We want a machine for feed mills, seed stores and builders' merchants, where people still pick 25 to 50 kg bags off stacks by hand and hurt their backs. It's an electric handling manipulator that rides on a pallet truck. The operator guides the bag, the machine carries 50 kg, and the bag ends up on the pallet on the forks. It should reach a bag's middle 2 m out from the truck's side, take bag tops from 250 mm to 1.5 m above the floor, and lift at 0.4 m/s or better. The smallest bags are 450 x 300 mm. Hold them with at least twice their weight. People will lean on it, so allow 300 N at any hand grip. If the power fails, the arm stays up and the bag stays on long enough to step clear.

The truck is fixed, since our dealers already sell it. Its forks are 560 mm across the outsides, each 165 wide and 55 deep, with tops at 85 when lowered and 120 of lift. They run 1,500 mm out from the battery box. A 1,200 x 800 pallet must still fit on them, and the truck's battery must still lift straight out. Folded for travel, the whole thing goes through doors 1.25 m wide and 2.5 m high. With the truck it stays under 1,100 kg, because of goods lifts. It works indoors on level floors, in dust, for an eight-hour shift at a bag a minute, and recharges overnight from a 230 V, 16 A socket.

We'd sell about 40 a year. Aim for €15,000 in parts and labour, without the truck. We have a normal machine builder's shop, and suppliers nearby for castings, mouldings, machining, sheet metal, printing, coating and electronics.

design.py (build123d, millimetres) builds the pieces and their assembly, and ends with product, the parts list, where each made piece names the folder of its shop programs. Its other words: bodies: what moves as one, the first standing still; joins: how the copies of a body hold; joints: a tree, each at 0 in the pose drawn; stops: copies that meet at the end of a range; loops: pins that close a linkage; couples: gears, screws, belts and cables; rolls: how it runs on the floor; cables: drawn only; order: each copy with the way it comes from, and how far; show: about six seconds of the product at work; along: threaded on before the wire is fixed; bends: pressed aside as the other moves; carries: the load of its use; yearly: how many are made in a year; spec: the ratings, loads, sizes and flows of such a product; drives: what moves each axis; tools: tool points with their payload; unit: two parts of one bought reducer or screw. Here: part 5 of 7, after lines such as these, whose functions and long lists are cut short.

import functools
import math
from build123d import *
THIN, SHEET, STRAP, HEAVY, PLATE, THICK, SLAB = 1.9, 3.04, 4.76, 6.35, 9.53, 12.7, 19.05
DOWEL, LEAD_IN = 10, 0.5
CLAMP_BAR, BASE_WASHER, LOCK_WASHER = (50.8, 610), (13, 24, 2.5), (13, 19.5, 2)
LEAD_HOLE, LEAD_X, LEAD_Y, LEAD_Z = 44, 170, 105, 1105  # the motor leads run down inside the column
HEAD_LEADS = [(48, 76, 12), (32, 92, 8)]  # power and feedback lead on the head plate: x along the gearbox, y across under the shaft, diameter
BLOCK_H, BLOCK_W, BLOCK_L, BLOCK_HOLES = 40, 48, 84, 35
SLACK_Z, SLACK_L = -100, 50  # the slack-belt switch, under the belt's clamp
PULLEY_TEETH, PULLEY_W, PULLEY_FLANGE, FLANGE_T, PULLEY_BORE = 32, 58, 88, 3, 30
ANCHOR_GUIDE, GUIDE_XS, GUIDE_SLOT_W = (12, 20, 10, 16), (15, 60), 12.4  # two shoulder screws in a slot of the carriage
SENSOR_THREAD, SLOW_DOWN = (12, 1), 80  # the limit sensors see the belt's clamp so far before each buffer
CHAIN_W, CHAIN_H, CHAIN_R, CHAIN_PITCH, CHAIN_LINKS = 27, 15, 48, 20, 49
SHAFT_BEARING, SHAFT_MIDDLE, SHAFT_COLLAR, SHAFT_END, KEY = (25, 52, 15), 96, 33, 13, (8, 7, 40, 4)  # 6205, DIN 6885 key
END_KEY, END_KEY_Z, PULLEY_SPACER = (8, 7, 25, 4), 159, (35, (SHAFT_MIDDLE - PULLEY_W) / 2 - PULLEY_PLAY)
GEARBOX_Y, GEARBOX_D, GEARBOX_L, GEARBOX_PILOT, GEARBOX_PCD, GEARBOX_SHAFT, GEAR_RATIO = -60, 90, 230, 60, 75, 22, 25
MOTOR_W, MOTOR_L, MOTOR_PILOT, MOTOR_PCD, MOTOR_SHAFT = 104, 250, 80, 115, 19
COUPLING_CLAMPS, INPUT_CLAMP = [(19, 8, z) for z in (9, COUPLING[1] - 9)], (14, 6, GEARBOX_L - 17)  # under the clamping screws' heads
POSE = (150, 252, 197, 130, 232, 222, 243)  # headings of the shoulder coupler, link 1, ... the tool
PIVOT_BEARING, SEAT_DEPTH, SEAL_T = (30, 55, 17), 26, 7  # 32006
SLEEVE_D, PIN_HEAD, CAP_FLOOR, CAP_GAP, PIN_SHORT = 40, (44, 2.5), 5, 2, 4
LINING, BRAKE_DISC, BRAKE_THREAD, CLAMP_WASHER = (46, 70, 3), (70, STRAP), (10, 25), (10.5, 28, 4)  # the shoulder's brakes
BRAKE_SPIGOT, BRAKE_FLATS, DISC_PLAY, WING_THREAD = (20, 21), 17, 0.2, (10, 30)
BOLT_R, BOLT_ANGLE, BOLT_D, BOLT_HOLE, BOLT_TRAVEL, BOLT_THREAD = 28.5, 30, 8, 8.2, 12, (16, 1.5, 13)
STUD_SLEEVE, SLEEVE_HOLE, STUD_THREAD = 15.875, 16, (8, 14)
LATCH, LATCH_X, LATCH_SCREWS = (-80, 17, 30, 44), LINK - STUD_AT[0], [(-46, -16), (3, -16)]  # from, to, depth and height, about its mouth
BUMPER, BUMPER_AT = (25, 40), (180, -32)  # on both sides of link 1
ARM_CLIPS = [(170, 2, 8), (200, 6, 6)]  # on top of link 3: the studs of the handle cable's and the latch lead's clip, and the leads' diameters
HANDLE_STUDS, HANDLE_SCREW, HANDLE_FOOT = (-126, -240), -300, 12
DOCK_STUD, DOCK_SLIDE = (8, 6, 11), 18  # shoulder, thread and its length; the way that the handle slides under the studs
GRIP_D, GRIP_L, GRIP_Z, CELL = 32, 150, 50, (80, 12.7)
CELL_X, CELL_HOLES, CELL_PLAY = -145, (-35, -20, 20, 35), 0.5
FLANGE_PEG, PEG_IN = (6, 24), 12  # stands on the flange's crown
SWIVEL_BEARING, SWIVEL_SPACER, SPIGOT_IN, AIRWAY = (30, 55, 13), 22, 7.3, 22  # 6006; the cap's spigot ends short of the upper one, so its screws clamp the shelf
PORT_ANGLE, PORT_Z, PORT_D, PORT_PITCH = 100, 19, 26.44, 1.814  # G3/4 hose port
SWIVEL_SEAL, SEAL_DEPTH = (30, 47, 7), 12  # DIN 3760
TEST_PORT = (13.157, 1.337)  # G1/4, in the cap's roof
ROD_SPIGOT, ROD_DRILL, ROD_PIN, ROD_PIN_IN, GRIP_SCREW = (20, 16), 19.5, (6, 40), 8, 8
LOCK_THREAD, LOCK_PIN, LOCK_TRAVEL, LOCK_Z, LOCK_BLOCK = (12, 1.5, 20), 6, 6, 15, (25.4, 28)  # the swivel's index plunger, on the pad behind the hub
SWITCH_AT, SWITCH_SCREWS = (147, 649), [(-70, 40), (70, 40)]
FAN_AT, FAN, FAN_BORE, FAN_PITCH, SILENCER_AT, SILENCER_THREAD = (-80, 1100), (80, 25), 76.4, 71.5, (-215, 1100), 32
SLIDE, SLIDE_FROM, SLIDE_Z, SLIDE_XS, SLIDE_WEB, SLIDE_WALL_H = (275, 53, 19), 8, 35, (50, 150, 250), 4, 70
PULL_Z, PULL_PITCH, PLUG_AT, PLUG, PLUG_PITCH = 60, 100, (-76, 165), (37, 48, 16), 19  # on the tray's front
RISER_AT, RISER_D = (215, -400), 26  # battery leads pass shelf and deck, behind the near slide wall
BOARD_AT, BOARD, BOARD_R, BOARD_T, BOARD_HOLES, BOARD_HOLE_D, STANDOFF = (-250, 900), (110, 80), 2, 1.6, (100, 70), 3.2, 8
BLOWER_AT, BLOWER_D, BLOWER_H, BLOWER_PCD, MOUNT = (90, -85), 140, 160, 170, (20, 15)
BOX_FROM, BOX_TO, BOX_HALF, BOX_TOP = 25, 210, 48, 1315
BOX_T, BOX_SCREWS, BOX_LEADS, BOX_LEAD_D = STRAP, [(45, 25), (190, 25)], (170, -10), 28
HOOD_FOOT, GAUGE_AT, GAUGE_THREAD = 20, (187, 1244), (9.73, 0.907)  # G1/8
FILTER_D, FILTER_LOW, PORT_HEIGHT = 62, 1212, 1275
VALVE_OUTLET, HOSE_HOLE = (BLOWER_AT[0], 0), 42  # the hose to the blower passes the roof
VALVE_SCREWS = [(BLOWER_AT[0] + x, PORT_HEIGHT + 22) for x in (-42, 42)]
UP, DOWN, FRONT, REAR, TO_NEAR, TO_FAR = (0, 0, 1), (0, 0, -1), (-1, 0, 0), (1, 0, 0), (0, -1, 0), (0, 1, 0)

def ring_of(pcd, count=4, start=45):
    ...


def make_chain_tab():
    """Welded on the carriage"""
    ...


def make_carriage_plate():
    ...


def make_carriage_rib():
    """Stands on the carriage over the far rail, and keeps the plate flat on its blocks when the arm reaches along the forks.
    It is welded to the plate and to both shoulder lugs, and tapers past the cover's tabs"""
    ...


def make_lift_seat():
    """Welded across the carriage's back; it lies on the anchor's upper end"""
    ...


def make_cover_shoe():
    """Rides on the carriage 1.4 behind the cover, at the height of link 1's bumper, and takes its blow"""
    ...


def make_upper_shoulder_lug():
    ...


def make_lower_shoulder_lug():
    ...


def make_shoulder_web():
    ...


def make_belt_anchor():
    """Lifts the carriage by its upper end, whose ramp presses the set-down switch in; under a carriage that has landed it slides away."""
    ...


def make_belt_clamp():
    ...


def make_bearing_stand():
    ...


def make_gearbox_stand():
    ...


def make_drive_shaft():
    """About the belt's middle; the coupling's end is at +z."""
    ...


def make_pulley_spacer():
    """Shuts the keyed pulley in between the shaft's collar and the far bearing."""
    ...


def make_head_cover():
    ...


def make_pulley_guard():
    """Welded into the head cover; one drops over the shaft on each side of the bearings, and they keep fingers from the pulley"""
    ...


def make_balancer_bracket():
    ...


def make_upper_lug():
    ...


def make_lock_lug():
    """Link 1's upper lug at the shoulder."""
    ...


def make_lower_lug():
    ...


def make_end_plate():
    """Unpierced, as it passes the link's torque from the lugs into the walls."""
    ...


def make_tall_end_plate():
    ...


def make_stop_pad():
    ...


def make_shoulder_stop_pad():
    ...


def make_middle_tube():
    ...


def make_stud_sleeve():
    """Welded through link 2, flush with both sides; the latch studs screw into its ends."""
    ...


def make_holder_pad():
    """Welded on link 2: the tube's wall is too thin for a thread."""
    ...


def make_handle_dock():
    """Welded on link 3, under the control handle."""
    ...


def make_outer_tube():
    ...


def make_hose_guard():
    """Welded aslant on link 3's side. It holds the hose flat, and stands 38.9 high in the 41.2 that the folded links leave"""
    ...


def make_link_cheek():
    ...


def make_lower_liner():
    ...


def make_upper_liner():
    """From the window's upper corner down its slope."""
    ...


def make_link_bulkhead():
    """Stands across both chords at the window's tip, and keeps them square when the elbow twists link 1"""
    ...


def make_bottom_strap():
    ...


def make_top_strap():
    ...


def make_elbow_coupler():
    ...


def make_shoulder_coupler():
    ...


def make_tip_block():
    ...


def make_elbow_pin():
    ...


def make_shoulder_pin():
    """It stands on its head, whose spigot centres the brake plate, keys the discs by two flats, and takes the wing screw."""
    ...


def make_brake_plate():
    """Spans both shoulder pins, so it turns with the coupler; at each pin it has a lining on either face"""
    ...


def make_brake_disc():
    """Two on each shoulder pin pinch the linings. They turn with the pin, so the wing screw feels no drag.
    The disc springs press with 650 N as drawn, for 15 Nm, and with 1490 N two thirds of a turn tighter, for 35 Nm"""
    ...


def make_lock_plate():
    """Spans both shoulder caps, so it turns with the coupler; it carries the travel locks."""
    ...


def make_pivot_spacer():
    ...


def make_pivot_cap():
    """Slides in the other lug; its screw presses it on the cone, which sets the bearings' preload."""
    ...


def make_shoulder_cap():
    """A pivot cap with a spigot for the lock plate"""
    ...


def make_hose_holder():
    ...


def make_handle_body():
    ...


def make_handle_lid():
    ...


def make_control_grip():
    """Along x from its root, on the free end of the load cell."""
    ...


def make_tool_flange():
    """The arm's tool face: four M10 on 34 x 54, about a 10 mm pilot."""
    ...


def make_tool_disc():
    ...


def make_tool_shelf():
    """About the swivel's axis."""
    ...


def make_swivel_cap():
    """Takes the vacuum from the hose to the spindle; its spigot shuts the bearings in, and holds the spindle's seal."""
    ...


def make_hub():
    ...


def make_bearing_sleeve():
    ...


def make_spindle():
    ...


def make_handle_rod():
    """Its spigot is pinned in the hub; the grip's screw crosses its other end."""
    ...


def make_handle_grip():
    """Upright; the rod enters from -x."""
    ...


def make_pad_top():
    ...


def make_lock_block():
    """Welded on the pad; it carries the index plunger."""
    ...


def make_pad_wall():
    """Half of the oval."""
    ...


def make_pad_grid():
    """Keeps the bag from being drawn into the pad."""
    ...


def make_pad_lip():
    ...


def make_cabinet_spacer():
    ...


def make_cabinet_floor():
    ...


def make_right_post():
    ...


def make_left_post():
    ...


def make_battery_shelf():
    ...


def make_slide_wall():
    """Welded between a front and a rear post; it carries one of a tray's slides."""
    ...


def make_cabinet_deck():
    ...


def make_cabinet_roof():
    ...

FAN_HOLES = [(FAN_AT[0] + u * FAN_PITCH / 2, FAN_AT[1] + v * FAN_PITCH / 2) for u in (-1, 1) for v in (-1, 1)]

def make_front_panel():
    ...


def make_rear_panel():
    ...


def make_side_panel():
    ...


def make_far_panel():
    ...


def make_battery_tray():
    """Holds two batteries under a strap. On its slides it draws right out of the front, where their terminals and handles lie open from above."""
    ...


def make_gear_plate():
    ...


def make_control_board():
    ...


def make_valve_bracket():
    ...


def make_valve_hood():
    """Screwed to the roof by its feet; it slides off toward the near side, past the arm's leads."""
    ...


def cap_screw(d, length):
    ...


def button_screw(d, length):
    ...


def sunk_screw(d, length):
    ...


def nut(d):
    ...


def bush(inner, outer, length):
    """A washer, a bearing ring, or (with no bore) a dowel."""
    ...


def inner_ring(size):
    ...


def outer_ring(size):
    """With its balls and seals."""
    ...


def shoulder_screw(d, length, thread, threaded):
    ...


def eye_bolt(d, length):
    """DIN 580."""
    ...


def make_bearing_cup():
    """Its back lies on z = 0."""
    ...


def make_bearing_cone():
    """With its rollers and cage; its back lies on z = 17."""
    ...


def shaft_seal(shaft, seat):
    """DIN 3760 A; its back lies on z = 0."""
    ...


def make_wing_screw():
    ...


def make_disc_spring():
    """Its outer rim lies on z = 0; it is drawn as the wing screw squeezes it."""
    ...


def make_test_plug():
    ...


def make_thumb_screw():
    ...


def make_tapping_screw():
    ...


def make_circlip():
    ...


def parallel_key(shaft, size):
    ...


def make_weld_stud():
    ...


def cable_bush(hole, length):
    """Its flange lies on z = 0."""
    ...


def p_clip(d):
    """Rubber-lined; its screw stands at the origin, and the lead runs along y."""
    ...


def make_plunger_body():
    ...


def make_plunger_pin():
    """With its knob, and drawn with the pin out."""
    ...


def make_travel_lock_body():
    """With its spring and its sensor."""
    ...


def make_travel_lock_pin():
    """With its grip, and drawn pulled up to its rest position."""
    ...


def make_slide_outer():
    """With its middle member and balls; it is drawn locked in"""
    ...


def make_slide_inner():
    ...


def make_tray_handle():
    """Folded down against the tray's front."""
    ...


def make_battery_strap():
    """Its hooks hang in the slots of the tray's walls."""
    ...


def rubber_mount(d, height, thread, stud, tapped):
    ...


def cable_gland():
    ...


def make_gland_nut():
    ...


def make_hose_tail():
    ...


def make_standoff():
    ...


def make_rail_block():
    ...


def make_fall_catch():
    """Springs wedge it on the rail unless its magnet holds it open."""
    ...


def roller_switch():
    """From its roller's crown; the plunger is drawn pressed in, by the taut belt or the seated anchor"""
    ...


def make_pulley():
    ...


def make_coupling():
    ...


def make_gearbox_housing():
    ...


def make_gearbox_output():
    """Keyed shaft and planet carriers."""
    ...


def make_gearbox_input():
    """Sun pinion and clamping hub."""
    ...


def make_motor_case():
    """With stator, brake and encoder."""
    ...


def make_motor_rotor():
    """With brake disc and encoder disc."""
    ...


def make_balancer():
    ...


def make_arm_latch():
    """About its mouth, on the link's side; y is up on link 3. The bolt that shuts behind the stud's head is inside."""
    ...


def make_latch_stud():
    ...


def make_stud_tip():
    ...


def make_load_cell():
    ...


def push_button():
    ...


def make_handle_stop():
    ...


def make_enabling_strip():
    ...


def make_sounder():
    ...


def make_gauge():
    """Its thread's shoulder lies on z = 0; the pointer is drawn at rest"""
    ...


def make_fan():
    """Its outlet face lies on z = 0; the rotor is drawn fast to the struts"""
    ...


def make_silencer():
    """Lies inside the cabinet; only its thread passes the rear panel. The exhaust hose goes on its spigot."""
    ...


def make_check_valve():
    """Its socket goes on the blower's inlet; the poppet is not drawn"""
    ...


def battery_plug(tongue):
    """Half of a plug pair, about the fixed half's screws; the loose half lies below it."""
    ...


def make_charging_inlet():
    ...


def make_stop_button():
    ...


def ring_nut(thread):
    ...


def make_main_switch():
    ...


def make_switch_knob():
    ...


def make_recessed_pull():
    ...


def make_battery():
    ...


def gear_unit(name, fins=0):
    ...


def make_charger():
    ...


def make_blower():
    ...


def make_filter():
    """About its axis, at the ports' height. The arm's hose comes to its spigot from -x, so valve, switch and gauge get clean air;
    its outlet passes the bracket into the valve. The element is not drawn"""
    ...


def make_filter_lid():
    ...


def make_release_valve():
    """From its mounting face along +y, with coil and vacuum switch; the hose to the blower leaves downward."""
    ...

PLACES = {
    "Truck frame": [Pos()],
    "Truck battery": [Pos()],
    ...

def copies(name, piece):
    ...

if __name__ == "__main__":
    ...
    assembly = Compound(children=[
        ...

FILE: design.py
        *copies("Power lead clip", p_clip(HEAD_LEADS[0][2])),  # Power lead clip
        *copies("Feedback lead clip", p_clip(HEAD_LEADS[1][2])),  # Feedback lead clip
        *copies("Clip screw", button_screw(5, 10)),  # Clip screw
        *copies("Bearing stand", make_bearing_stand()),  # Bearing stand
        *copies("Gearbox stand", make_gearbox_stand()),  # Gearbox stand
        *copies("Stand screw", cap_screw(8, 30)),  # Stand screw
        *copies("Stand dowel", bush(0, 5, 18)),  # Stand dowel
        *copies("Shaft inner ring", inner_ring(SHAFT_BEARING)),  # Shaft inner ring
        *copies("Shaft outer ring", outer_ring(SHAFT_BEARING)),  # Shaft outer ring
        *copies("Drive shaft", make_drive_shaft()),  # Drive shaft
        *copies("Key", parallel_key(PULLEY_BORE, KEY)),  # Key
        *copies("Pulley", make_pulley()),  # Pulley
        *copies("Pulley spacer", make_pulley_spacer()),  # Pulley spacer
        *copies("Coupling key", parallel_key(SHAFT_BEARING[0], END_KEY)),  # Coupling key
        *copies("Coupling", make_coupling()),  # Coupling
        *copies("Coupling screw", cap_screw(6, 20)),  # Coupling screw
        *copies("Gearbox housing", make_gearbox_housing()),  # Gearbox housing
        *copies("Gearbox output", make_gearbox_output()),  # Gearbox output
        *copies("Gearbox input", make_gearbox_input()),  # Gearbox input
        *copies("Input clamp screw", cap_screw(5, 16)),  # Input clamp screw
        *copies("Gearbox screw", cap_screw(6, 35)),  # Gearbox screw
        *copies("Motor case", make_motor_case()),  # Motor case
        *copies("Motor rotor", make_motor_rotor()),  # Motor rotor
        *copies("Motor screw", cap_screw(6, 40)),  # Motor screw
        *copies("Head cover", make_head_cover()),  # Head cover
        *copies("Pulley guard", make_pulley_guard()),  # Pulley guard
        *copies("Head cover screw", button_screw(4, 10)),  # Head cover screw
        *copies("Balancer bracket", make_balancer_bracket()),  # Balancer bracket
        *copies("Balancer bracket screw", cap_screw(6, 25)),  # Balancer bracket screw
        *copies("Balancer bracket nut", nut(6)),  # Balancer bracket nut
        *copies("Balancer", make_balancer()),  # Balancer
        *copies("Balancer screw", cap_screw(5, 12)),  # Balancer screw
        *copies("Rail block", make_rail_block()),  # Rail block
        *copies("Fall catch", make_fall_catch()),  # Fall catch
        *copies("Slack switch", roller_switch()),  # Slack switch
        *copies("Set-down switch", roller_switch()),  # Set-down switch
        *copies("Carriage plate", make_carriage_plate()),  # Carriage plate
        *copies("Carriage rib", make_carriage_rib()),  # Carriage rib
        *copies("Lift seat", make_lift_seat()),  # Lift seat
        *copies("Chain tab", make_chain_tab()),  # Chain tab
        *copies("Cover shoe", make_cover_shoe()),  # Cover shoe
        *copies("Shoe screw", shoulder_screw(*ANCHOR_GUIDE)),  # Shoe screw
        *copies("Block screw", cap_screw(6, 25)),  # Block screw
        *copies("Upper shoulder lug", make_upper_shoulder_lug()),  # Upper shoulder lug
        *copies("Lower shoulder lug", make_lower_shoulder_lug()),  # Lower shoulder lug
        *copies("Shoulder web", make_shoulder_web()),  # Shoulder web
        *copies("Shoulder stop pad", make_shoulder_stop_pad()),  # Shoulder stop pad
        *copies("Belt anchor", make_belt_anchor()),  # Belt anchor
        *copies("Belt clamp", make_belt_clamp()),  # Belt clamp
        *copies("Anchor screw", cap_screw(6, 25)),  # Anchor screw
        *copies("Guide screw", shoulder_screw(*ANCHOR_GUIDE)),  # Guide screw
        *copies("Shoulder coupler", make_shoulder_coupler()),  # Shoulder coupler
        *copies("Elbow coupler", make_elbow_coupler()),  # Elbow coupler
        *copies("Tip block", make_tip_block()),  # Tip block
        *copies("Link cheek", make_link_cheek()),  # Link cheek
        *copies("Bottom strap", make_bottom_strap()),  # Bottom strap
        *copies("Lower liner", make_lower_liner()),  # Lower liner
        *copies("Upper liner", make_upper_liner()),  # Upper liner
        *copies("Link bulkhead", make_link_bulkhead()),  # Link bulkhead
        *copies("Top strap", make_top_strap()),  # Top strap
        *copies("Middle tube", make_middle_tube()),  # Middle tube
        *copies("Stud sleeve", make_stud_sleeve()),  # Stud sleeve
        *copies("Latch stud", make_latch_stud()),  # Latch stud
        *copies("Stud tip", make_stud_tip()),  # Stud tip
        *copies("Arm latch", make_arm_latch()),  # Arm latch
        *copies("Latch screw", cap_screw(5, 60)),  # Latch screw
        *copies("Bumper", rubber_mount(*BUMPER, 6, 6, 0)),  # Bumper
        *copies("Holder pad", make_holder_pad()),  # Holder pad
        *copies("Outer tube", make_outer_tube()),  # Outer tube
        *copies("Handle dock", make_handle_dock()),  # Handle dock
        *copies("Hose guard", make_hose_guard()),  # Hose guard
        *copies("Clip stud", make_weld_stud()),  # Clip stud
        *copies("Handle lead clip", p_clip(ARM_CLIPS[0][2])),  # Handle lead clip
        *copies("Latch lead clip", p_clip(ARM_CLIPS[1][2])),  # Latch lead clip
        *copies("Clip nut", nut(5)),  # Clip nut
        *copies("Lock lug", make_lock_lug()),  # Lock lug
        *copies("Upper lug", make_upper_lug()),  # Upper lug
        *copies("Lower lug", make_lower_lug()),  # Lower lug
        *copies("Tall end plate", make_tall_end_plate()),  # Tall end plate
        *copies("End plate", make_end_plate()),  # End plate
        *copies("Stop pad", make_stop_pad()),  # Stop pad
        *copies("Bearing cup", make_bearing_cup()),  # Bearing cup
        *copies("Bearing cone", make_bearing_cone()),  # Bearing cone
        *copies("Lip seal", shaft_seal(SLEEVE_D, PIVOT_BEARING[1])),  # Lip seal
        *copies("Pivot spacer", make_pivot_spacer()),  # Pivot spacer
        *copies("Shoulder pin", make_shoulder_pin()),  # Shoulder pin
        *copies("Elbow pin", make_elbow_pin()),  # Elbow pin
        *copies("Shoulder cap", make_shoulder_cap()),  # Shoulder cap
        *copies("Pivot cap", make_pivot_cap()),  # Pivot cap
        *copies("Lock plate", make_lock_plate()),  # Lock plate
        *copies("Cap washer", bush(*CLAMP_WASHER)),  # Cap washer
        *copies("Shoulder preload screw", button_screw(10, 40)),  # Shoulder preload screw
        *copies("Preload screw", button_screw(10, 25)),  # Preload screw
        *copies("Travel lock body", make_travel_lock_body()),  # Travel lock body
        *copies("Travel lock pin", make_travel_lock_pin()),  # Travel lock pin
        *copies("Brake plate", make_brake_plate()),  # Brake plate
        *copies("Brake disc", make_brake_disc()),  # Brake disc
        *copies("Brake lining", bush(*LINING)),  # Brake lining
        *copies("Disc spring", make_disc_spring()),  # Disc spring
        *copies("Brake washer", bush(*CLAMP_WASHER)),  # Brake washer
        *copies("Wing screw", make_wing_screw()),  # Wing screw
        *copies("Hose holder", make_hose_holder()),  # Hose holder
        *copies("Holder screw", cap_screw(5, 12)),  # Holder screw
        *copies("Handle body", make_handle_body()),  # Handle body
        *copies("Handle lid", make_handle_lid()),  # Handle lid
        *copies("Lid screw", make_tapping_screw()),  # Lid screw
        *copies("Load cell", make_load_cell()),  # Load cell
        *copies("Control grip", make_control_grip()),  # Control grip
        *copies("Cell screw", cap_screw(4, 16)),  # Cell screw
        *copies("Suction button", push_button()),  # Suction button
        *copies("Suction button nut", ring_nut(19)),  # Suction button nut
        *copies("Handle stop", make_handle_stop()),  # Handle stop
        *copies("Handle stop nut", bush(16, 20, 4)),  # Handle stop nut
        *copies("Enabling strip", make_enabling_strip()),  # Enabling strip
        *copies("Handle gland", cable_gland()),  # Handle gland
        *copies("Handle gland nut", make_gland_nut()),  # Handle gland nut
        *copies("Handle stud", shoulder_screw(DOCK_STUD[0], HANDLE_FOOT + 0.2, *DOCK_STUD[1:])),  # Handle stud
        *copies("Thumb screw", make_thumb_screw()),  # Thumb screw
        *copies("Tool flange", make_tool_flange()),  # Tool flange
        *copies("Flange peg", bush(0, *FLANGE_PEG)),  # Flange peg
        *copies("Flange screw", sunk_screw(8, 25)),  # Flange screw
        *copies("Tool pilot", bush(0, DOWEL, 30)),  # Tool pilot
        *copies("Tool disc", make_tool_disc()),  # Tool disc
        *copies("Tool screw", cap_screw(10, 35)),  # Tool screw
        *copies("Tool shelf", make_tool_shelf()),  # Tool shelf
        *copies("Swivel cap", make_swivel_cap()),  # Swivel cap
        *copies("Test plug", make_test_plug()),  # Test plug
        *copies("Hub", make_hub()),  # Hub
        *copies("Hub screw", cap_screw(6, 55)),  # Hub screw
        *copies("Hose tail", make_hose_tail()),  # Hose tail
        *copies("Swivel seal", shaft_seal(*SWIVEL_SEAL[:2])),  # Swivel seal
        *copies("Swivel inner ring", inner_ring(SWIVEL_BEARING)),  # Swivel inner ring
        *copies("Swivel outer ring", outer_ring(SWIVEL_BEARING)),  # Swivel outer ring
        *copies("Bearing sleeve", make_bearing_sleeve()),  # Bearing sleeve
        *copies("Spindle", make_spindle()),  # Spindle
        *copies("Circlip", make_circlip()),  # Circlip
        *copies("Handle rod", make_handle_rod()),  # Handle rod
        *copies("Handle grip", make_handle_grip()),  # Handle grip
        *copies("Rod pin", bush(0, *ROD_PIN)),  # Rod pin
        *copies("Grip washer", bush(8.4, 16, 1.6)),  # Grip washer
        *copies("Grip screw", button_screw(GRIP_SCREW, 40)),  # Grip screw
        *copies("Pad top", make_pad_top()),  # Pad top
        *copies("Lock block", make_lock_block()),  # Lock block
        *copies("Lock body", make_plunger_body()),  # Lock body
        *copies("Lock pin", make_plunger_pin()),  # Lock pin
        *copies("Pad wall", make_pad_wall()),  # Pad wall
        *copies("Pad grid", make_pad_grid()),  # Pad grid
        *copies("Pad lip", make_pad_lip()),  # Pad lip
        *copies("Pad screw", cap_screw(6, 14)),  # Pad screw
        *copies("Cabinet spacer", make_cabinet_spacer()),  # Cabinet spacer
        *copies("Cabinet floor", make_cabinet_floor()),  # Cabinet floor
        *copies("Floor washer", bush(*BASE_WASHER)),  # Floor washer
        *copies("Floor screw", cap_screw(12, 40)),  # Floor screw
        *copies("Right post", make_right_post()),  # Right post
        *copies("Left post", make_left_post()),  # Left post
        *copies("Battery shelf", make_battery_shelf()),  # Battery shelf
        *copies("Slide wall", make_slide_wall()),  # Slide wall
        *copies("Cabinet deck", make_cabinet_deck()),  # Cabinet deck
        *copies("Cabinet roof", make_cabinet_roof()),  # Cabinet roof
        *copies("Riser bush", cable_bush(RISER_D, 7)),  # Riser bush
        *copies("Roof bush", cable_bush(BOX_LEAD_D, 10)),  # Roof bush
        *copies("Hose bush", cable_bush(HOSE_HOLE, 10)),  # Hose bush
        *copies("Column bush", cable_bush(LEAD_HOLE, 14)),  # Column bush
        *copies("Weld stud", make_weld_stud()),  # Weld stud
        *copies("Stud nut", nut(5)),  # Stud nut
        *copies("Lifting eye", eye_bolt(10, 17)),  # Lifting eye
        *copies("Lifting eye nut", nut(10)),  # Lifting eye nut
        *copies("Front panel", make_front_panel()),  # Front panel
        *copies("Rear panel", make_rear_panel()),  # Rear panel
        *copies("Side panel", make_side_panel()),  # Side panel
        *copies("Far panel", make_far_panel()),  # Far panel
        *copies("Front panel screw", button_screw(5, 8)),  # Front panel screw
        *copies("Rear panel screw", button_screw(5, 8)),  # Rear panel screw
        *copies("Side panel screw", button_screw(5, 8)),  # Side panel screw
        *copies("Far panel screw", button_screw(5, 8)),  # Far panel screw
        *copies("Main switch", make_main_switch()),  # Main switch
        *copies("Switch knob", make_switch_knob()),  # Switch knob
        *copies("Switch screw", button_screw(5, 10)),  # Switch screw
        *copies("Earth screw", button_screw(5, 12)),  # Earth screw
        *copies("Earth nut", nut(5)),  # Earth nut
        *copies("Charging inlet", make_charging_inlet()),  # Charging inlet
        *copies("Charging inlet nut", ring_nut(24)),  # Charging inlet nut
        *copies("Recessed pull", make_recessed_pull()),  # Recessed pull
        *copies("Stop button", make_stop_button()),  # Stop button
        *copies("Stop button nut", ring_nut(22.3)),  # Stop button nut
        *copies("Reset button", push_button()),  # Reset button
        *copies("Reset button nut", ring_nut(19)),  # Reset button nut
        *copies("Sounder", make_sounder()),  # Sounder
        *copies("Sounder nut", ring_nut(22.3)),  # Sounder nut
        *copies("Silencer", make_silencer()),  # Silencer
        *copies("Silencer nut", ring_nut(SILENCER_THREAD)),  # Silencer nut
        *copies("Fan", make_fan()),  # Fan
        *copies("Fan screw", button_screw(4, 10)),  # Fan screw
        *copies("Interlock bush", cable_bush(12, 5)),  # Interlock bush
        *copies("Slide outer", make_slide_outer()),  # Slide outer
        *copies("Slide inner", make_slide_inner()),  # Slide inner
        *copies("Slide screw", button_screw(5, 8)),  # Slide screw
        *copies("Battery tray", make_battery_tray()),  # Battery tray
        *copies("Tray handle", make_tray_handle()),  # Tray handle
        *copies("Pack plug", battery_plug(False)),  # Pack plug

        *copies("Lead plug", battery_plug(True)),  # Lead plug
        *copies("Tray front screw", button_screw(4, 8)),  # Tray front screw
        *copies("Battery strap", make_battery_strap()),  # Battery strap
        *copies("Tray screw", button_screw(4, 8)),  # Tray screw
        *copies("Battery", make_battery()),  # Battery
        *copies("Gear plate", make_gear_plate()),  # Gear plate
        *copies("Gear plate washer", bush(5.3, 10, 1)),  # Gear plate washer
        *copies("Gear plate screw", button_screw(5, 12)),  # Gear plate screw
        *copies("Servo drive", gear_unit("drive", 6)),  # Servo drive
        *copies("Braking resistor", gear_unit("resistor", 3)),  # Braking resistor
        *copies("Safety relay", gear_unit("relay")),  # Safety relay
        *copies("Converter", gear_unit("converter", 8)),  # Converter
        *copies("Contactor", gear_unit("contactor")),  # Contactor
        *copies("Fuse", gear_unit("fuse")),  # Fuse
        *copies("Branch fuses", gear_unit("branch")),  # Branch fuses
        *copies("Thermostat", gear_unit("thermostat", 3)),  # Thermostat
        *copies("Unit screw", cap_screw(4, 8)),  # Unit screw
        *copies("Standoff", make_standoff()),  # Standoff
        *copies("Control board", make_control_board()),  # Control board
        *copies("Board screw", cap_screw(3, 6)),  # Board screw
        *copies("Charger", make_charger()),  # Charger
        *copies("Charger screw", cap_screw(4, 8)),  # Charger screw
        *copies("Blower mount", rubber_mount(*MOUNT, 6, 6, 6)),  # Blower mount
        *copies("Blower", make_blower()),  # Blower
        *copies("Check valve", make_check_valve()),  # Check valve
        *copies("Blower screw", cap_screw(6, 10)),  # Blower screw
        *copies("Valve bracket", make_valve_bracket()),  # Valve bracket
        *copies("Valve hood", make_valve_hood()),  # Valve hood
        *copies("Valve hood screw", button_screw(5, 8)),  # Valve hood screw
        *copies("Gauge", make_gauge()),  # Gauge
        *copies("Valve box screw", cap_screw(5, 10)),  # Valve box screw
        *copies("Release valve", make_release_valve()),  # Release valve
        *copies("Valve screw", button_screw(5, 10)),  # Valve screw
        *copies("Filter", make_filter()),  # Filter
        *copies("Filter lid", make_filter_lid()),  # Filter lid
        *copies("Gland", cable_gland()),  # Gland
        *copies("Gland nut", make_gland_nut()),  # Gland nut
    ])


# ---------------------------------------------------------------- the product

S235, S355, DC01, AL6061, AL5052 = "mild steel S235", "structural steel S355", "steel DC01", "aluminium 6061-T6", "aluminium 5052-H32"
BLACK, BLUE, TRUCK_BLUE, ZINC, BRIGHT = "#1c1c1e paint", "#1f66ad paint", "#1478b4 paint", "zinc steel", "aluminium"


def each(*names):
    return [f"{name}-{k + 1}" for name in names for k in range(len(PLACES[name]))]


def some(name, *numbers):
    return [f"{name}-{k}" for k in numbers]


def made(material, finish, *names):
    return {name: {"folder": name.lower().replace(" ", "_"), "material": material, "finish": finish} for name in names}


def standard(size, *names):
    return {name: {"bought": size} for name in names}


def unit(title, material, finish, grams, *threads):
    entry = {"bought": title, "material": material, "finish": finish, "grams": grams}
    return {**entry, "threads": list(threads)} if threads else entry


def thread(male, d, pitch, start, way, length):
    return {"male": male, "d": d, "pitch": pitch, "from": list(start), "to": list(Vector(start) + Vector(way) * length)}


def shank(d, pitch, length):
    return thread(True, d, pitch, (0, 0, 0), DOWN, length)


def tapped(d, pitch, points, way, length):
    return [thread(False, d, pitch, p, way, length) for p in points]


def truck(finish, grams, material="steel"):
    return unit("electric pallet truck 2000 kg, 24 V, with 1.2 kW drive motor, brake and 0.8 kW hydraulic lift cylinder", material, finish, grams)


def bearing(name, title, grams):
    return {f"{name} inner ring": unit(title, "steel", "steel", round(0.3 * grams)), f"{name} outer ring": unit(title, "steel", "steel", round(0.7 * grams))}


GEARBOX_UNIT, MOTOR_UNIT = "planetary gearbox size 90, 25:1, 110 Nm", "servo motor 48 V 1 kW, 3000 rpm, 3.2 Nm, with spring brake and absolute encoder"
RAIL_UNIT, TAPER_UNIT = "profile rail guide size 25, 1900 long, with two blocks", "taper roller bearing 32006"
SWITCH_UNIT, FILTER_UNIT = "battery main switch 48 V 100 A", "vacuum filter G3/4, 30 micron, with clear bowl and inlet spigot for hose 25"
PLUNGER_UNIT, PLUG_UNIT = "index plunger M12x1.5, pin 6, travel 6, with rest position", "battery plug pair, two poles and two pilot contacts, keyed, 120 A"
SLIDE_UNIT = "telescopic slide 53 x 19, 275 long, 280 travel, 120 kg a pair, locks in and out"
STUD_UNIT = "coded actuator stud M8 for a guard lock, with rubber tip"
TRAVEL_LOCK_UNIT = "index plunger M16x1.5, hardened pin 8, travel 12, with rest position and a two-channel sensor of the dropped pin, 24 V"
CHAIN_UNIT = f"energy chain {CHAIN_H} x {CHAIN_W}, R {CHAIN_R}, {CHAIN_LINKS} links of {CHAIN_PITCH}, with two end links"
BLOCK_THREADS = tapped(6, 1, [(u * BLOCK_HOLES / 2, v * BLOCK_HOLES / 2, BLOCK_H) for u in (-1, 1) for v in (-1, 1)], DOWN, 8)

PIECES = {
    "Truck frame": truck(BLACK, 150000), "Truck lid": truck("#1c1c1e plastic", 2000, "ABS"),
    "Truck chassis": truck(BLACK, 52000), "Truck cowl": truck("#1c1c1e plastic", 2500, "ABS"), "Truck hood": truck(TRUCK_BLUE, 2500, "ABS"),
    "Truck drive unit": truck(BLACK, 48000), "Truck drive wheel": truck("dark grey rubber", 8000), "Truck caster fork": truck(BLACK, 1100),
    "Truck caster wheel": truck("dark grey rubber", 900), "Truck tiller": truck(BLACK, 5000), "Truck tiller head": truck("#b4b4b8 plastic", 600, "ABS"),
    "Truck belly switch": truck("#c0202c plastic", 100, "ABS"), "Truck ram": truck(BLACK, 4200), "Truck ram rod": truck("chrome", 2900),
    "Truck pump": truck(BLACK, 7000), "Truck controller": truck("dark grey plastic", 900, "ABS"), "Truck lever": truck(BLACK, 4000),
    "Truck rocker": truck("#4a4038 paint", 2500), "Truck push rod": truck(BLACK, 2200), "Truck load roller": truck("#5a4c40 plastic", 2000),
    "Truck battery": unit("lead traction battery 24 V 250 Ah", "lead", "black plastic", 212000),

    **made(S235, BLACK, "Base plate", "Base cheek", "Side bar", "Outer bar", "Fascia", "Corner pad", "Clamp bar", "Column foot", "Rail plate", "Column channel", "Foot tab", "Cover tab", "Cover stay", "Head plate",
           "Chain strap", "Chain tab", "Lift seat", "Lock plate",
           "Idler bracket", "Idler cheek", "Balancer bracket", "Middle tube", "Stud sleeve", "Holder pad", "Outer tube", "Handle dock", "Brake plate", "Valve bracket", "End plate", "Tall end plate", "Tool disc", "Tool shelf"),
    **made(S355, BLACK, "Carriage plate", "Carriage rib", "Upper shoulder lug", "Lower shoulder lug", "Shoulder web", "Link cheek", "Top strap", "Bottom strap", "Upper liner", "Lower liner", "Link bulkhead", "Lock lug", "Upper lug", "Lower lug"),
    **made(DC01, BLACK, "Column cover", "Slot cover", "Valve hood", "Battery tray", "Hose guard"),
    **made(DC01, BLUE, "Head cover", "Pulley guard", "Front panel", "Rear panel", "Side panel", "Far panel"),
    **made(S235, BLUE, "Cabinet floor", "Right post", "Left post", "Battery shelf", "Slide wall", "Cabinet deck", "Cabinet roof"),
    **made(S235, ZINC, "Tool flange", "Gear plate", "Cabinet spacer", "Tension spacer"),
    **made("steel C45", "blackened steel", "Drive shaft", "Pulley spacer", "Idler axle", "Pivot spacer", "Shoulder cap", "Pivot cap"),
    **made("alloy steel 42CrMo4", "blackened steel", "Shoulder pin", "Elbow pin"),
    **made("stainless steel 303", "stainless steel", "Spindle"),
    **made("stainless steel 304", "stainless steel", "Brake disc"),
    **made(AL6061, BRIGHT, "Shoulder coupler", "Elbow coupler", "Bearing stand", "Gearbox stand", "Belt anchor", "Belt clamp", "Idler", "Swivel cap", "Hub", "Bearing sleeve", "Handle rod"),
    **made(AL6061, BLACK, "Tip block", "Lock block"),
    **made(AL5052, BLACK, "Pad top", "Pad wall", "Pad grid"),
    **made("foam", "black foam", "Pad lip"),
    **made("rubber", "black rubber", "Stop pad", "Shoulder stop pad"),
    **made("acetal (POM)", "#d8d8d4 plastic", "Base roller", "Cover shoe"),
    **made("PA12", "#e2e0dc plastic", "Hose holder"),
    **made("PA12", "black plastic", "Handle body", "Handle lid", "Control grip", "Handle grip"),
    **made("FR4", "green", "Control board"),

    **standard("ISO4762 M3x6", "Board screw"),
    **standard("ISO4762 M4x8", "Unit screw", "Charger screw"),
    **standard("ISO4762 M4x16", "Cell screw"),
    **standard("ISO4762 M5x10", "Valve box screw"),
    **standard("ISO4762 M5x12", "Balancer screw", "Holder screw"),
    **standard("ISO4762 M5x16", "Input clamp screw"),
    **standard("ISO4762 M5x60", "Latch screw"),
    **standard("ISO4762 M6x10", "Blower screw"),
    **standard("ISO4762 M6x14", "Pad screw"),
    **standard("ISO4762 M6x20", "Coupling screw"),
    **standard("ISO4762 M6x25", "Rail screw", "Block screw", "Anchor screw", "Balancer bracket screw"),
    **standard("ISO4762 M6x35", "Gearbox screw"),
    **standard("ISO4762 M6x40", "Motor screw"),
    **standard("ISO4762 M6x55", "Hub screw"),
    **standard("ISO4762 M8x16", "Idler screw"),
    **standard("ISO4762 M8x25", "Tension screw"),
    **standard("ISO4762 M8x30", "Stand screw"),
    **standard("ISO4762 M10x35", "Tool screw"),
    **standard("ISO4762 M12x25", "Foot screw"),
    **standard("ISO4762 M12x40", "Floor screw"),
    **standard("ISO4762 M12x90", "Near clamp screw"),
    **standard("ISO4762 M12x100", "Far clamp screw"),
    **standard("ISO4017 M20x130", "Near jack screw"),
    **standard("ISO4017 M20x50", "Far jack screw"),
    **standard("ISO7380 M4x6", "Chain screw"),
    **standard("ISO7380 M4x8", "Tray screw", "Tray front screw"),
    **standard("ISO7380 M4x10", "Head cover screw", "Fan screw"),
    **standard("ISO7380 M5x8", "Tab screw", "Near cover screw", "Far cover screw", "Front panel screw", "Rear panel screw", "Side panel screw", "Far panel screw",
               "Stay screw", "Slide screw", "Valve hood screw"),
    **standard("ISO7380 M5x10", "Switch screw", "Valve screw", "Clip screw"),
    **standard("ISO7380 M5x12", "Earth screw", "Gear plate screw"),
    **standard("ISO7380 M8x20", "Axle screw"),
    **standard("ISO7380 M8x40", "Grip screw"),
    **standard("ISO7380 M10x25", "Preload screw"),
    **standard("ISO7380 M10x40", "Shoulder preload screw"),
    **standard("ISO10642 M8x25", "Flange screw"),
    **standard("TAPPING 2.9x13", "Lid screw"),
    **standard("ISO7089 M5", "Gear plate washer"),
    **standard("ISO7089 M8", "Grip washer"),
    **standard("ISO7089 M12", "Floor washer"),
    **standard("ISO4032 M5", "Earth nut", "Stud nut", "Clip nut"),
    **standard("ISO4032 M6", "Parking eye nut", "Balancer bracket nut"),
    **standard("ISO4032 M10", "Lifting eye nut"),
    **standard("ISO2338 5x14", "Rail pin"),
    **standard("ISO2338 5x18", "Stand dowel"),
    **standard("ISO2338 6x24", "Flange peg"),
    **standard("ISO2338 6x40", "Rod pin"),
    **standard("ISO2338 10x24", "Foot dowel"),
    **standard("ISO2338 10x30", "Tool pilot"),
    **{name: unit("wedge-lock washer pair M12", "steel", ZINC, 3) for name in ("Near clamp washer", "Far clamp washer")},
    **{name: unit("hardened clamping washer DIN 6340 M10", "steel", "blackened steel", 16) for name in ("Brake washer", "Cap washer")},
    "Disc spring": unit("disc spring DIN 2093 28 x 10.2 x 1.25, 2.25 high when free, 2400 N at 1.5", "spring steel", "blackened steel", 5),
    "Brake lining": unit("friction ring 70 x 46 x 3, moulded lining, friction 0.4", "phenolic laminate", "dark grey plastic", 12),
    "Diamond pin": unit("relieved locating pin 10 x 24, hardened", "steel", "steel", 12),
    "Roller axle": unit("parallel pin ISO 8735 16 x 60, hardened, with M8 thread for drawing it out", "steel", "steel", 88),
    **{name: unit("shoulder screw ISO 7379 12 x 20, M10", "steel", "blackened steel", 42, shank(ANCHOR_GUIDE[2], 1.5, ANCHOR_GUIDE[3])) for name in ("Guide screw", "Shoe screw")},
    "Handle stud": unit("shoulder screw ISO 7379 8 x 12, M6", "steel", "blackened steel", 12, shank(DOCK_STUD[1], 1, DOCK_STUD[2])),
    "Thumb screw": unit("knurled thumb screw M5 x 20", "steel", ZINC, 19, shank(5, 0.8, 20)),
    "Wing screw": unit("wing screw DIN 316 M10 x 30", "steel", "blackened steel", 68, shank(WING_THREAD[0], 1.5, WING_THREAD[1])),
    "Test plug": unit("blanking plug G1/4 with sealing ring", "brass", "brass", 22, shank(*TEST_PORT, 8)),
    "Parking eye": unit("eye bolt DIN 580 M6", "steel", ZINC, 18, shank(6, 1, 13)),
    "Lifting eye": unit("eye bolt DIN 580 M10", "steel", ZINC, 80, shank(10, 1.5, 17)),
    "Standoff": unit("hexagon standoff M3 x 8, male and female", "brass", "brass", 2, shank(3, 0.5, 5), *tapped(3, 0.5, [(0, 0, STANDOFF)], DOWN, 6)),
    "Key": unit("parallel key DIN 6885 A 8 x 7 x 40", "steel", "steel", 17),
    "Coupling key": unit("parallel key DIN 6885 A 8 x 7 x 25", "steel", "steel", 10),
    **{name: unit("weld stud ISO 13918 PT M5 x 12", "steel", "steel", 2, thread(True, 5, 0.8, (0, 0, 1), UP, 11)) for name in ("Weld stud", "Clip stud")},
    "Circlip": {**unit("external circlip DIN 471 30 x 1.5", "spring steel", "blackened steel", 3), "flexible": True},
    "Buffer": unit("rubber buffer 40 x 40 with M8 stud, 45 J", "rubber", "black rubber", 80, shank(8, 1.25, 10)),
    "Bumper": unit("rubber bumper 25 x 40 with M6 stud", "rubber", "black rubber", 30, shank(6, 1, 6)),
    "Lock body": unit(PLUNGER_UNIT, "steel", ZINC, 16, shank(*LOCK_THREAD)),
    "Lock pin": unit(PLUNGER_UNIT, "steel", "black plastic", 16),
    "Travel lock body": unit(TRAVEL_LOCK_UNIT, "stainless steel", "stainless steel", 55, shank(*BOLT_THREAD)),
    "Travel lock pin": unit(TRAVEL_LOCK_UNIT, "stainless steel", "black plastic", 35),
    "Chain end": unit(CHAIN_UNIT, "PA6", "black plastic", 8),
    "Snap hook": unit("snap hook 4 x 56, with wire gate", "steel", ZINC, 12),
    "Power lead clip": unit("cushioned cable clamp for 12, steel band 12 wide, M5", "steel", ZINC, 8),
    **{name: unit("cushioned cable clamp for 8, steel band 12 wide, M5", "steel", ZINC, 6) for name in ("Feedback lead clip", "Handle lead clip")},
    "Latch lead clip": unit("cushioned cable clamp for 6, steel band 12 wide, M5", "steel", ZINC, 5),
    "Slide outer": unit(SLIDE_UNIT, "steel", ZINC, 650),
    "Slide inner": unit(SLIDE_UNIT, "steel", ZINC, 250, *tapped(4, 0.7, [(x - SLIDE_FROM, SLIDE[2], 0) for x in SLIDE_XS], TO_NEAR, 11)),
    "Tray handle": unit("folding handle 100, 500 N", "aluminium", BRIGHT, 110, *tapped(4, 0.7, [(s * PULL_PITCH / 2, 0, 0) for s in (-1, 1)], UP, 9)),
    "Battery strap": {**unit("battery strap, webbing 25 wide, with hooks and cam buckle", "fabric", "black plastic", 60), "flexible": True},
    "Blower mount": unit("rubber mount 20 x 15, M6 stud and thread", "rubber", "black rubber", 14, shank(6, 1, 6), *tapped(6, 1, [(0, 0, MOUNT[1])], DOWN, 6)),
    **bearing("Idler", "ball bearing 6204-2RS, 20 x 47 x 14", 106),
    **bearing("Shaft", "ball bearing 6205-2RS, 25 x 52 x 15", 128),
    **bearing("Swivel", "ball bearing 6006-2RS, 30 x 55 x 13", 116),
    "Bearing cup": unit(TAPER_UNIT, "steel", "steel", 55),
    "Bearing cone": unit(TAPER_UNIT, "steel", "steel", 115),
    "Lip seal": unit("shaft seal DIN 3760 A 40 x 55 x 7, NBR", "rubber NBR", "black rubber", 14),
    "Swivel seal": unit("shaft seal DIN 3760 A 30 x 47 x 7, NBR", "rubber NBR", "black rubber", 12),

    "Rail": unit(RAIL_UNIT, "steel", "steel", 6100),
    "Rail block": unit(RAIL_UNIT, "steel", "steel", 510, *BLOCK_THREADS),
    "Fall catch": unit("rail brake 2.5 kN for profile rail size 25, spring-applied, held open by 24 V 15 W", "steel", "steel", 2100, *BLOCK_THREADS),
    **{name: unit("roller plunger switch M12 x 1, two contacts, 24 V 2 A", "brass", "nickel", 35, thread(True, *SENSOR_THREAD, (0, 0, -10), DOWN, SLACK_L - 10)) for name in ("Slack switch", "Set-down switch")},
    **{name: {**unit("strip brush, self-adhesive, nylon bristles, 1950 long", "PA6", "black plastic", 150), "flexible": True} for name in ("Front brush", "Rear brush")},
    "Belt": {**unit("toothed belt HTD 8M, 50 wide, steel cords, cut to 4112", "rubber", "black rubber", 1350), "flexible": True},
    "Pulley": unit("timing pulley HTD 8M, 32 teeth, 50 wide, bore 30 with keyway", "steel", "blackened steel", 1900),
    "Coupling": unit("servo jaw coupling size 24, keyed clamping hubs 22 / 25, 97 Nm, 194 Nm peak", "steel", "steel", 1050, *tapped(6, 1, [(x, -0.75, z) for x, y, z in COUPLING_CLAMPS], TO_NEAR, 16)),
    "Gearbox housing": unit(GEARBOX_UNIT, "aluminium", BRIGHT, 2600, *tapped(6, 1, [(x, y, 0) for x, y in ring_of(GEARBOX_PCD)], UP, 14)),
    "Gearbox output": unit(GEARBOX_UNIT, "steel", "steel", 2200),
    "Gearbox input": unit(GEARBOX_UNIT, "steel", "steel", 550, *tapped(5, 0.8, [(INPUT_CLAMP[0], -0.75, INPUT_CLAMP[2])], TO_NEAR, 14)),
    "Motor case": unit(MOTOR_UNIT, "aluminium", "#26242a paint", 5600, *tapped(6, 1, [(x, y, 0) for x, y in ring_of(MOTOR_PCD)], UP, 14)),
    "Motor rotor": unit(MOTOR_UNIT, "steel", "steel", 2100),
    "Limit sensor": unit("inductive proximity sensor M12 x 1, 24 V, range 4 on any metal", "brass", "nickel", 25, shank(*SENSOR_THREAD, 32)),
    "Floor sensor": unit("laser proximity sensor M12 x 1, 24 V, with background suppression, set to 83", "brass", "nickel", 25, shank(*SENSOR_THREAD, 32)),
    "Arm latch": unit("guard-locking safety switch, 1000 N, spring-locked, released by 24 V 5 W", "PA6", "black plastic", 200, *tapped(5, 0.8, [(x, y, 0) for x, y in LATCH_SCREWS], UP, 14)),
    "Latch stud": unit(STUD_UNIT, "stainless steel", "stainless steel", 38, shank(STUD_THREAD[0], 1.25, STUD_THREAD[1])),
    "Stud tip": unit(STUD_UNIT, "rubber", "#9a9a9c rubber", 2),
    "Balancer": unit("spring balancer 2 to 3 kg, 2 m of cord", "aluminium", BRIGHT, 650, *tapped(5, 0.8, [(0, v, 0) for v in (-12, 12)], UP, 10)),

    "Load cell": unit("single-point load cell 50 kg, 80 x 12.7 x 12.7", "aluminium", BRIGHT, 28, *tapped(4, 0.7, [(x, 0, CELL[1] / 2) for x in CELL_HOLES], DOWN, CELL[1])),
    **{name: unit("push button 19 mm, 24 V 2 A", "stainless steel", "stainless steel", 22, shank(19, 1, 12)) for name in ("Suction button", "Reset button")},
    **{name: unit("panel nut M19 x 1", "brass", "nickel", 6, *tapped(19, 1, [(0, 0, 0)], UP, 5)) for name in ("Suction button nut", "Reset button nut")},
    "Handle stop": unit("emergency stop button 16 mm, 30 mm head, twist release, two break contacts", "PA6", "#c0202c plastic", 16, shank(16, 1, 9.5)),
    "Handle stop nut": unit("panel nut M16 x 1", "PA6", "black plastic", 2, *tapped(16, 1, [(0, 0, 0)], UP, 4)),
    "Enabling strip": unit("enabling switch, strip type, self-adhesive, two contacts, 24 V", "rubber", "black rubber", 5),
    "Hose tail": unit("hose tail G3/4 x 25", "brass", "nickel", 95, shank(PORT_D, PORT_PITCH, 14)),
    "Main switch": unit(SWITCH_UNIT, "PA6", "black plastic", 330, *tapped(5, 0.8, [(x, y, -THIN) for x, y in SWITCH_SCREWS], DOWN, 8)),
    "Switch knob": unit(SWITCH_UNIT, "PA6", "black plastic", 25),
    "Charging inlet": unit("mains inlet 230 V 16 A, 3 poles, with cap, M24", "PA6", "#20242c plastic", 35, shank(24, 1.5, 14)),
    "Charging inlet nut": unit("panel nut M24 x 1.5", "PA6", "black plastic", 3, *tapped(24, 1.5, [(0, 0, 0)], UP, 5)),
    "Stop button": unit("emergency stop button 22 mm, two break contacts, 24 V 6 A", "PA6", "#c0202c plastic", 60, shank(22.3, 1.5, 14)),
    **{name: unit("panel nut M22 x 1.5", "PA6", "black plastic", 3, *tapped(22.3, 1.5, [(0, 0, 0)], UP, 5)) for name in ("Stop button nut", "Sounder nut")},
    "Sounder": unit("sounder with flashing lamp 22 mm, 48 V 2 W, 90 dB", "PA6", "#c0202c plastic", 30, shank(22.3, 1.5, 14)),
    "Silencer": unit("exhaust silencer M32 x 1.5, with spigot for hose 25", "PA6", "black plastic", 90, thread(True, SILENCER_THREAD, 1.5, (0, 0, 0), UP, 8)),
    "Silencer nut": unit("lock nut M32 x 1.5", "PA6", "black plastic", 4, *tapped(SILENCER_THREAD, 1.5, [(0, 0, 0)], UP, 5)),
    "Fan": unit("axial fan 80 x 80 x 25, 48 V 2.4 W, 64 m3/h", "PBT-GF30", "black plastic", 74, *tapped(4, 0.7, [(y - FAN_AT[0], z - FAN_AT[1], 0) for y, z in FAN_HOLES], UP, 12)),
    "Pack plug": unit(PLUG_UNIT, "PC", "#2050a0 plastic", 45, *tapped(4, 0.7, [(s * PLUG_PITCH / 2, 0, 0) for s in (-1, 1)], UP, 9)),
    "Lead plug": unit(PLUG_UNIT, "PC", "#2050a0 plastic", 45),
    "Recessed pull": unit("recessed pull 122 x 46, snap-in", "ABS", "black plastic", 35),
    "Battery": unit("lead battery 12 V 80 Ah, sealed AGM for fast charging at up to 32 A, with terminal covers and a carrying handle", "lead", "dark grey plastic", 24000),
    "Servo drive": unit("servo drive 48 V, 25 A, 60 A peak, with brake output and safe torque off", "aluminium", "dark grey paint", 1300),
    "Braking resistor": unit("braking resistor 2 ohm 200 W", "aluminium", BRIGHT, 280),
    "Safety relay": unit("configurable safety relay 24 V, 24 inputs, 6 safe outputs of 2 A", "PA6", "#e0b818 plastic", 240),
    "Converter": unit("DC converter 48 V to 24 V, 100 W", "aluminium", BRIGHT, 480),
    "Contactor": unit("DC contactor 48 V 100 A, 24 V coil", "PA6", "black plastic", 430),
    "Fuse": unit("fuse 80 A in its holder, with deep-discharge monitor", "PA6", "black plastic", 130),
    "Branch fuses": unit("fuse block 58 V, five separate ways: 1 A, 1 A, 4 A, 16 A, 40 A", "PA6", "black plastic", 160),
    "Thermostat": unit("cabinet thermostat, bimetal, closes at 35 C, 60 V DC 0.5 A", "PA6", "#c8c8c8 plastic", 40),
    "Charger": unit("battery charger 230 V to 48 V 30 A, with mains fuse, drive-inhibit contact and battery temperature probe", "aluminium", BRIGHT, 4200),
    "Blower": unit("brushless vacuum blower 48 V 500 W, two stages, 250 mbar, with its driver", "aluminium", BRIGHT, 2800),
    "Check valve": unit("non-return valve for vacuum, bore 20, opens at 5 mbar, with push-on socket and spigot for hose 25", "PP", "dark grey plastic", 60),
    "Gauge": unit("back-entry vacuum gauge 40, -400 to 0 mbar, G1/8", "steel", "#26242a paint", 72, shank(*GAUGE_THREAD, 8)),
    "Release valve": unit("solenoid release valve 3/2, G3/4, 24 V 12 W, with two-point vacuum switch; its holding point has two make and two break contacts", "aluminium", "#26242a paint", 900,
                          *tapped(5, 0.8, [(x - BLOWER_AT[0], 0, z - PORT_HEIGHT) for x, z in VALVE_SCREWS], TO_FAR, 10), *tapped(PORT_D, PORT_PITCH, [(0, 0, 0)], TO_FAR, 15)),
    "Filter": unit(FILTER_UNIT, "PC", "#a8844c plastic", 160, thread(True, PORT_D, PORT_PITCH, (0, -BOX_HALF - BLOWER_AT[1], 0), TO_FAR, 16)),
    "Filter lid": unit(FILTER_UNIT, "PA6", "#d8d4c8 plastic", 35),
    **{name: unit("cable gland M16 x 1.5", "PA6", finish, 8, shank(16, 1.5, 8)) for name, finish in (("Gland", "#c8c8c8 plastic"), ("Handle gland", "black plastic"))},
    **{name: unit("lock nut M16 x 1.5", "PA6", "#c8c8c8 plastic", 2, *tapped(16, 1.5, [(0, 0, 0)], UP, 4)) for name in ("Gland nut", "Handle gland nut")},
    "Riser bush": unit("push-in cable grommet 26 x 7", "rubber", "black rubber", 3),
    "Column bush": unit("push-in cable grommet 44 x 14", "rubber", "black rubber", 7),
    "Roof bush": unit("push-in cable grommet 28 x 10", "rubber", "black rubber", 3),
    "Hose bush": unit("push-in cable grommet 42 x 10", "rubber", "black rubber", 5),
    "Head bush": unit("oblong cable grommet 52 x 36", "rubber", "black rubber", 6),
    "Interlock bush": unit("push-in cable grommet 12 x 5", "rubber", "black rubber", 1),
}
for bright in ("Tab screw", "Near cover screw", "Far cover screw", "Front panel screw", "Rear panel screw", "Side panel screw", "Far panel screw", "Switch screw", "Earth screw", "Tool screw",
               "Stay screw", "Valve hood screw"):
    PIECES[bright]["finish"] = ZINC

# The seven pivots, from the shoulder out: the pin's side, the barrel's side, and their pieces
PINS = each("Shoulder pin", "Elbow pin")
PRELOAD_SCREWS, CAPS = each("Shoulder preload screw", "Preload screw"), each("Shoulder cap", "Pivot cap")
BARRELS = ["Shoulder coupler-1"] * 2 + ["Elbow coupler-1"] * 2 + ["Elbow coupler-2"] * 2 + ["Tip block-1"]
UPPER_LUGS, LOWER_LUGS = each("Upper shoulder lug", "Lock lug", "Upper lug"), each("Lower shoulder lug", "Lower lug")
STOP_PADS, END_PLATES = each("Shoulder stop pad", "Stop pad"), each("Shoulder web", "Tall end plate", "End plate")
MEMBERS = ["carriage", "shoulder coupler", "link 1", "first coupler", "link 2", "second coupler", "link 3", "tool"]
PIVOTS = ["shoulder A", "shoulder B", "first elbow A", "first elbow B", "second elbow A", "second elbow B", "wrist"]
STRAIGHT = [(before - after + 180) % 360 - 180 for before, after in zip((90, *POSE), POSE)]  # turns that bring each member in line
SWINGS = [109] + [118.2] * 5 + [90]


def pair(name, k):
    return some(name, 2 * k + 1, 2 * k + 2)


def lugs(*pivots):
    return [c for k in pivots for c in (UPPER_LUGS[k], LOWER_LUGS[k], END_PLATES[k], STOP_PADS[k], PINS[k], PRELOAD_SCREWS[k], f"Pivot spacer-{k + 1}", CAPS[k], *pair("Bearing cone", k))]


def on_pin(k):
    """What turns with a shoulder pin."""
    return each("Brake disc", "Disc spring", "Brake washer", "Wing screw", "Cap washer")[k::2]


def barrels(*pivots):
    return [BARRELS[pivots[0]]] + [c for k in pivots for c in pair("Bearing cup", k) + pair("Lip seal", k)]


HANDLE_COPIES = each("Handle body", "Handle lid", "Lid screw", "Load cell", "Control grip", "Enabling strip", "Cell screw", "Suction button", "Suction button nut", "Handle stop", "Handle stop nut",
                     "Handle gland", "Handle gland nut", "Handle stud", "Thumb screw")
SIDES = {"near": 1, "far": 2}

BODIES = {
    "frame": each("Truck frame"),
    "chassis": each("Truck chassis", "Truck cowl", "Truck hood", "Truck ram", "Truck pump", "Truck controller"),
    "steering head": each("Truck drive unit"),
    "drive wheel": each("Truck drive wheel"),
    "tiller": each("Truck tiller", "Truck tiller head", "Truck belly switch"),
    "lift lever": each("Truck lever"),
    **{f"{side} {name}": some(f"Truck {name}", k) for side, k in SIDES.items() for name in ("caster fork", "caster wheel", "rocker", "push rod", "load roller")},
    **{f"base roller {k + 1}": [copy] for k, copy in enumerate(each("Base roller"))},
    "pulley": each("Drive shaft", "Key", "Pulley", "Pulley spacer", "Coupling key", "Coupling", "Coupling screw", "Gearbox output", "Shaft inner ring"),
    "rotor": each("Motor rotor", "Gearbox input", "Input clamp screw"),
    "idler": each("Idler", "Idler outer ring"),
    "carriage": each("Rail block", "Fall catch", "Slack switch", "Set-down switch", "Carriage plate", "Carriage rib", "Lift seat", "Chain tab", "Cover shoe", "Shoe screw", "Block screw")
    + ["Chain end-2", *pair("Chain screw", 1)] + lugs(0) + on_pin(0),
    "belt anchor": each("Belt anchor", "Belt clamp", "Anchor screw", "Guide screw"),
    "shoulder coupler": barrels(0, 1) + each("Brake plate", "Brake lining", "Lock plate", "Travel lock body"),
    **{f"{name} lock pin": [copy] for name, copy in zip(PIVOTS, each("Travel lock pin"))},
    "link 1": each("Link cheek", "Bottom strap", "Top strap", "Lower liner", "Upper liner", "Link bulkhead", "Bumper") + lugs(1, 2)
    + on_pin(1) + ["Hose holder-1", *pair("Holder screw", 0), "Arm latch-1", *pair("Latch screw", 0)],
    "first coupler": barrels(2, 3),
    "link 2": each("Middle tube", "Holder pad", "Stud sleeve", "Latch stud", "Stud tip") + lugs(3, 4) + ["Hose holder-2", *pair("Holder screw", 1)],
    "second coupler": barrels(4, 5),
    "link 3": each("Outer tube", "Handle dock", "Hose guard", "Clip stud", "Handle lead clip", "Latch lead clip", "Clip nut") + lugs(5, 6) + HANDLE_COPIES + ["Arm latch-2", *pair("Latch screw", 1)],
    "tool": barrels(6) + each("Tool flange", "Flange peg", "Flange screw", "Tool pilot", "Tool disc", "Tool screw", "Tool shelf", "Swivel cap", "Test plug", "Hub", "Hub screw", "Hose tail",
                              "Swivel outer ring", "Bearing sleeve", "Swivel seal", "Handle rod", "Rod pin", "Handle grip", "Grip washer", "Grip screw"),
    "pad": each("Swivel inner ring", "Spindle", "Circlip", "Pad top", "Pad wall", "Pad grid", "Pad lip", "Pad screw", "Lock block", "Lock body"),
    "lock pin": each("Lock pin"),
}


def joined(how, first, *others):
    return [[other, first, how] for other in others]


LINK_BODIES = [each("Link cheek"), each("Middle tube"), each("Outer tube")]
POSTS = each("Right post", "Left post")

JOINS = [
    ["Truck battery-1", "Truck frame-1", "rests"], ["Truck lid-1", "Truck frame-1", "rests"],
    *joined("weld", "Base plate-1", *each("Base cheek", "Side bar", "Outer bar", "Fascia", "Corner pad")),
    *[j for cheek in each("Base cheek") for j in joined("weld", cheek, *each("Side bar", "Outer bar", "Fascia"))],
    *[j for k, bar in enumerate(each("Side bar")) for j in joined("press", bar, *pair("Roller axle", k))],
    *[j for end in each("Column foot", "Head plate") for j in joined("weld", end, "Rail plate-1", "Column channel-1")],
    ["Column channel-1", "Rail plate-1", "weld"],  # the seam is chamfered, and dressed flush under the covers
    *joined("weld", "Head cover-1", *each("Pulley guard")), ["Foot tab-1", "Column foot-1", "weld"], ["Cover tab-1", "Head plate-1", "weld"], *joined("weld", "Rail plate-1", *each("Cover stay", "Chain strap")),
    *joined("press", "Base plate-1", *each("Foot dowel", "Diamond pin")),
    *joined("press", "Head plate-1", *each("Stand dowel")), *joined("press", "Rail plate-1", *each("Rail pin")),
    *joined("weld", "Idler bracket-1", *each("Idler cheek")),
    *joined("press", "Idler axle-1", *each("Idler inner ring")),
    *joined("press", "Idler-1", *each("Idler outer ring")),
    *joined("press", "Drive shaft-1", *each("Shaft inner ring")),
    *[[ring, stand, "press"] for ring, stand in zip(each("Shaft outer ring"), each("Bearing stand"))],
    *joined("clamp", "Coupling-1", "Drive shaft-1", "Gearbox output-1"),
    ["Gearbox input-1", "Motor rotor-1", "clamp"],
    *joined("weld", "Carriage plate-1", UPPER_LUGS[0], LOWER_LUGS[0], END_PLATES[0], *each("Lift seat", "Chain tab")),
    *joined("weld", "Carriage rib-1", "Carriage plate-1", UPPER_LUGS[0], LOWER_LUGS[0]),
    *[j for cheek in each("Link cheek") for j in joined("weld", cheek, *each("Top strap", "Bottom strap", "Upper liner", "Lower liner", "Link bulkhead"))],
    *joined("weld", "Link bulkhead-1", *each("Bottom strap", "Lower liner", "Upper liner")),
    *[j for k in range(1, 7) for body in LINK_BODIES[(k - 1) // 2] for j in joined("weld", body, UPPER_LUGS[k], LOWER_LUGS[k], END_PLATES[k])],
    *[j for k in range(7) for j in joined("weld", END_PLATES[k], UPPER_LUGS[k], LOWER_LUGS[k])],
    *[j for k in (1, 2) for j in ([UPPER_LUGS[k], "Top strap-1", "weld"], [LOWER_LUGS[k], "Bottom strap-1", "weld"])],
    *[[pad, plate, "glue"] for pad, plate in zip(STOP_PADS, END_PLATES)],
    *[[pin, lug, "press"] for pin, lug in zip(PINS, LOWER_LUGS[:2] + UPPER_LUGS[2:])],
    *joined("glue", "Brake plate-1", *each("Brake lining")),
    *joined("weld", "Middle tube-1", *each("Holder pad", "Stud sleeve")), *joined("weld", "Outer tube-1", *each("Handle dock", "Hose guard", "Clip stud")), ["Enabling strip-1", "Control grip-1", "glue"],
    *[j for k in range(7) for j in joined("press", BARRELS[k], *pair("Bearing cup", k), *pair("Lip seal", k))],
    ["Tool pilot-1", "Tip block-1", "press"], ["Flange peg-1", "Tool flange-1", "press"], ["Tool shelf-1", "Tool disc-1", "weld"],
    *joined("press", "Hub-1", *each("Swivel outer ring")),
    *joined("press", "Spindle-1", *each("Swivel inner ring")),
    ["Circlip-1", "Spindle-1", "snap"], ["Swivel seal-1", "Swivel cap-1", "press"], *joined("press", "Hub-1", *each("Rod pin")),
    *[j for wall in each("Pad wall") for j in joined("weld", wall, "Pad top-1", "Pad grid-1")],
    ["Pad wall-1", "Pad wall-2", "weld"], ["Pad lip-1", "Pad grid-1", "glue"], ["Lock block-1", "Pad top-1", "weld"],
    *[j for level in each("Cabinet floor", "Battery shelf", "Cabinet deck", "Cabinet roof") for j in joined("weld", level, *POSTS)],
    *[[battery, f"Battery tray-{k // 2 + 1}", "rests"] for k, battery in enumerate(each("Battery"))],
    *[j for k, level in enumerate(each("Cabinet floor", "Battery shelf")) for j in joined("weld", level, *pair("Slide wall", k))],
    *[j for k, wall in enumerate(each("Slide wall")) for j in joined("weld", wall, *[POSTS[::3], POSTS[1:3]][k % 2])],
    ["Check valve-1", "Blower-1", "press"], ["Snap hook-1", "Parking eye-1", "linked"],
    *[[stud, sheet, "weld"] for stud, sheet in zip(each("Weld stud"), each("Cabinet roof", "Front panel", "Rear panel", "Far panel"))],
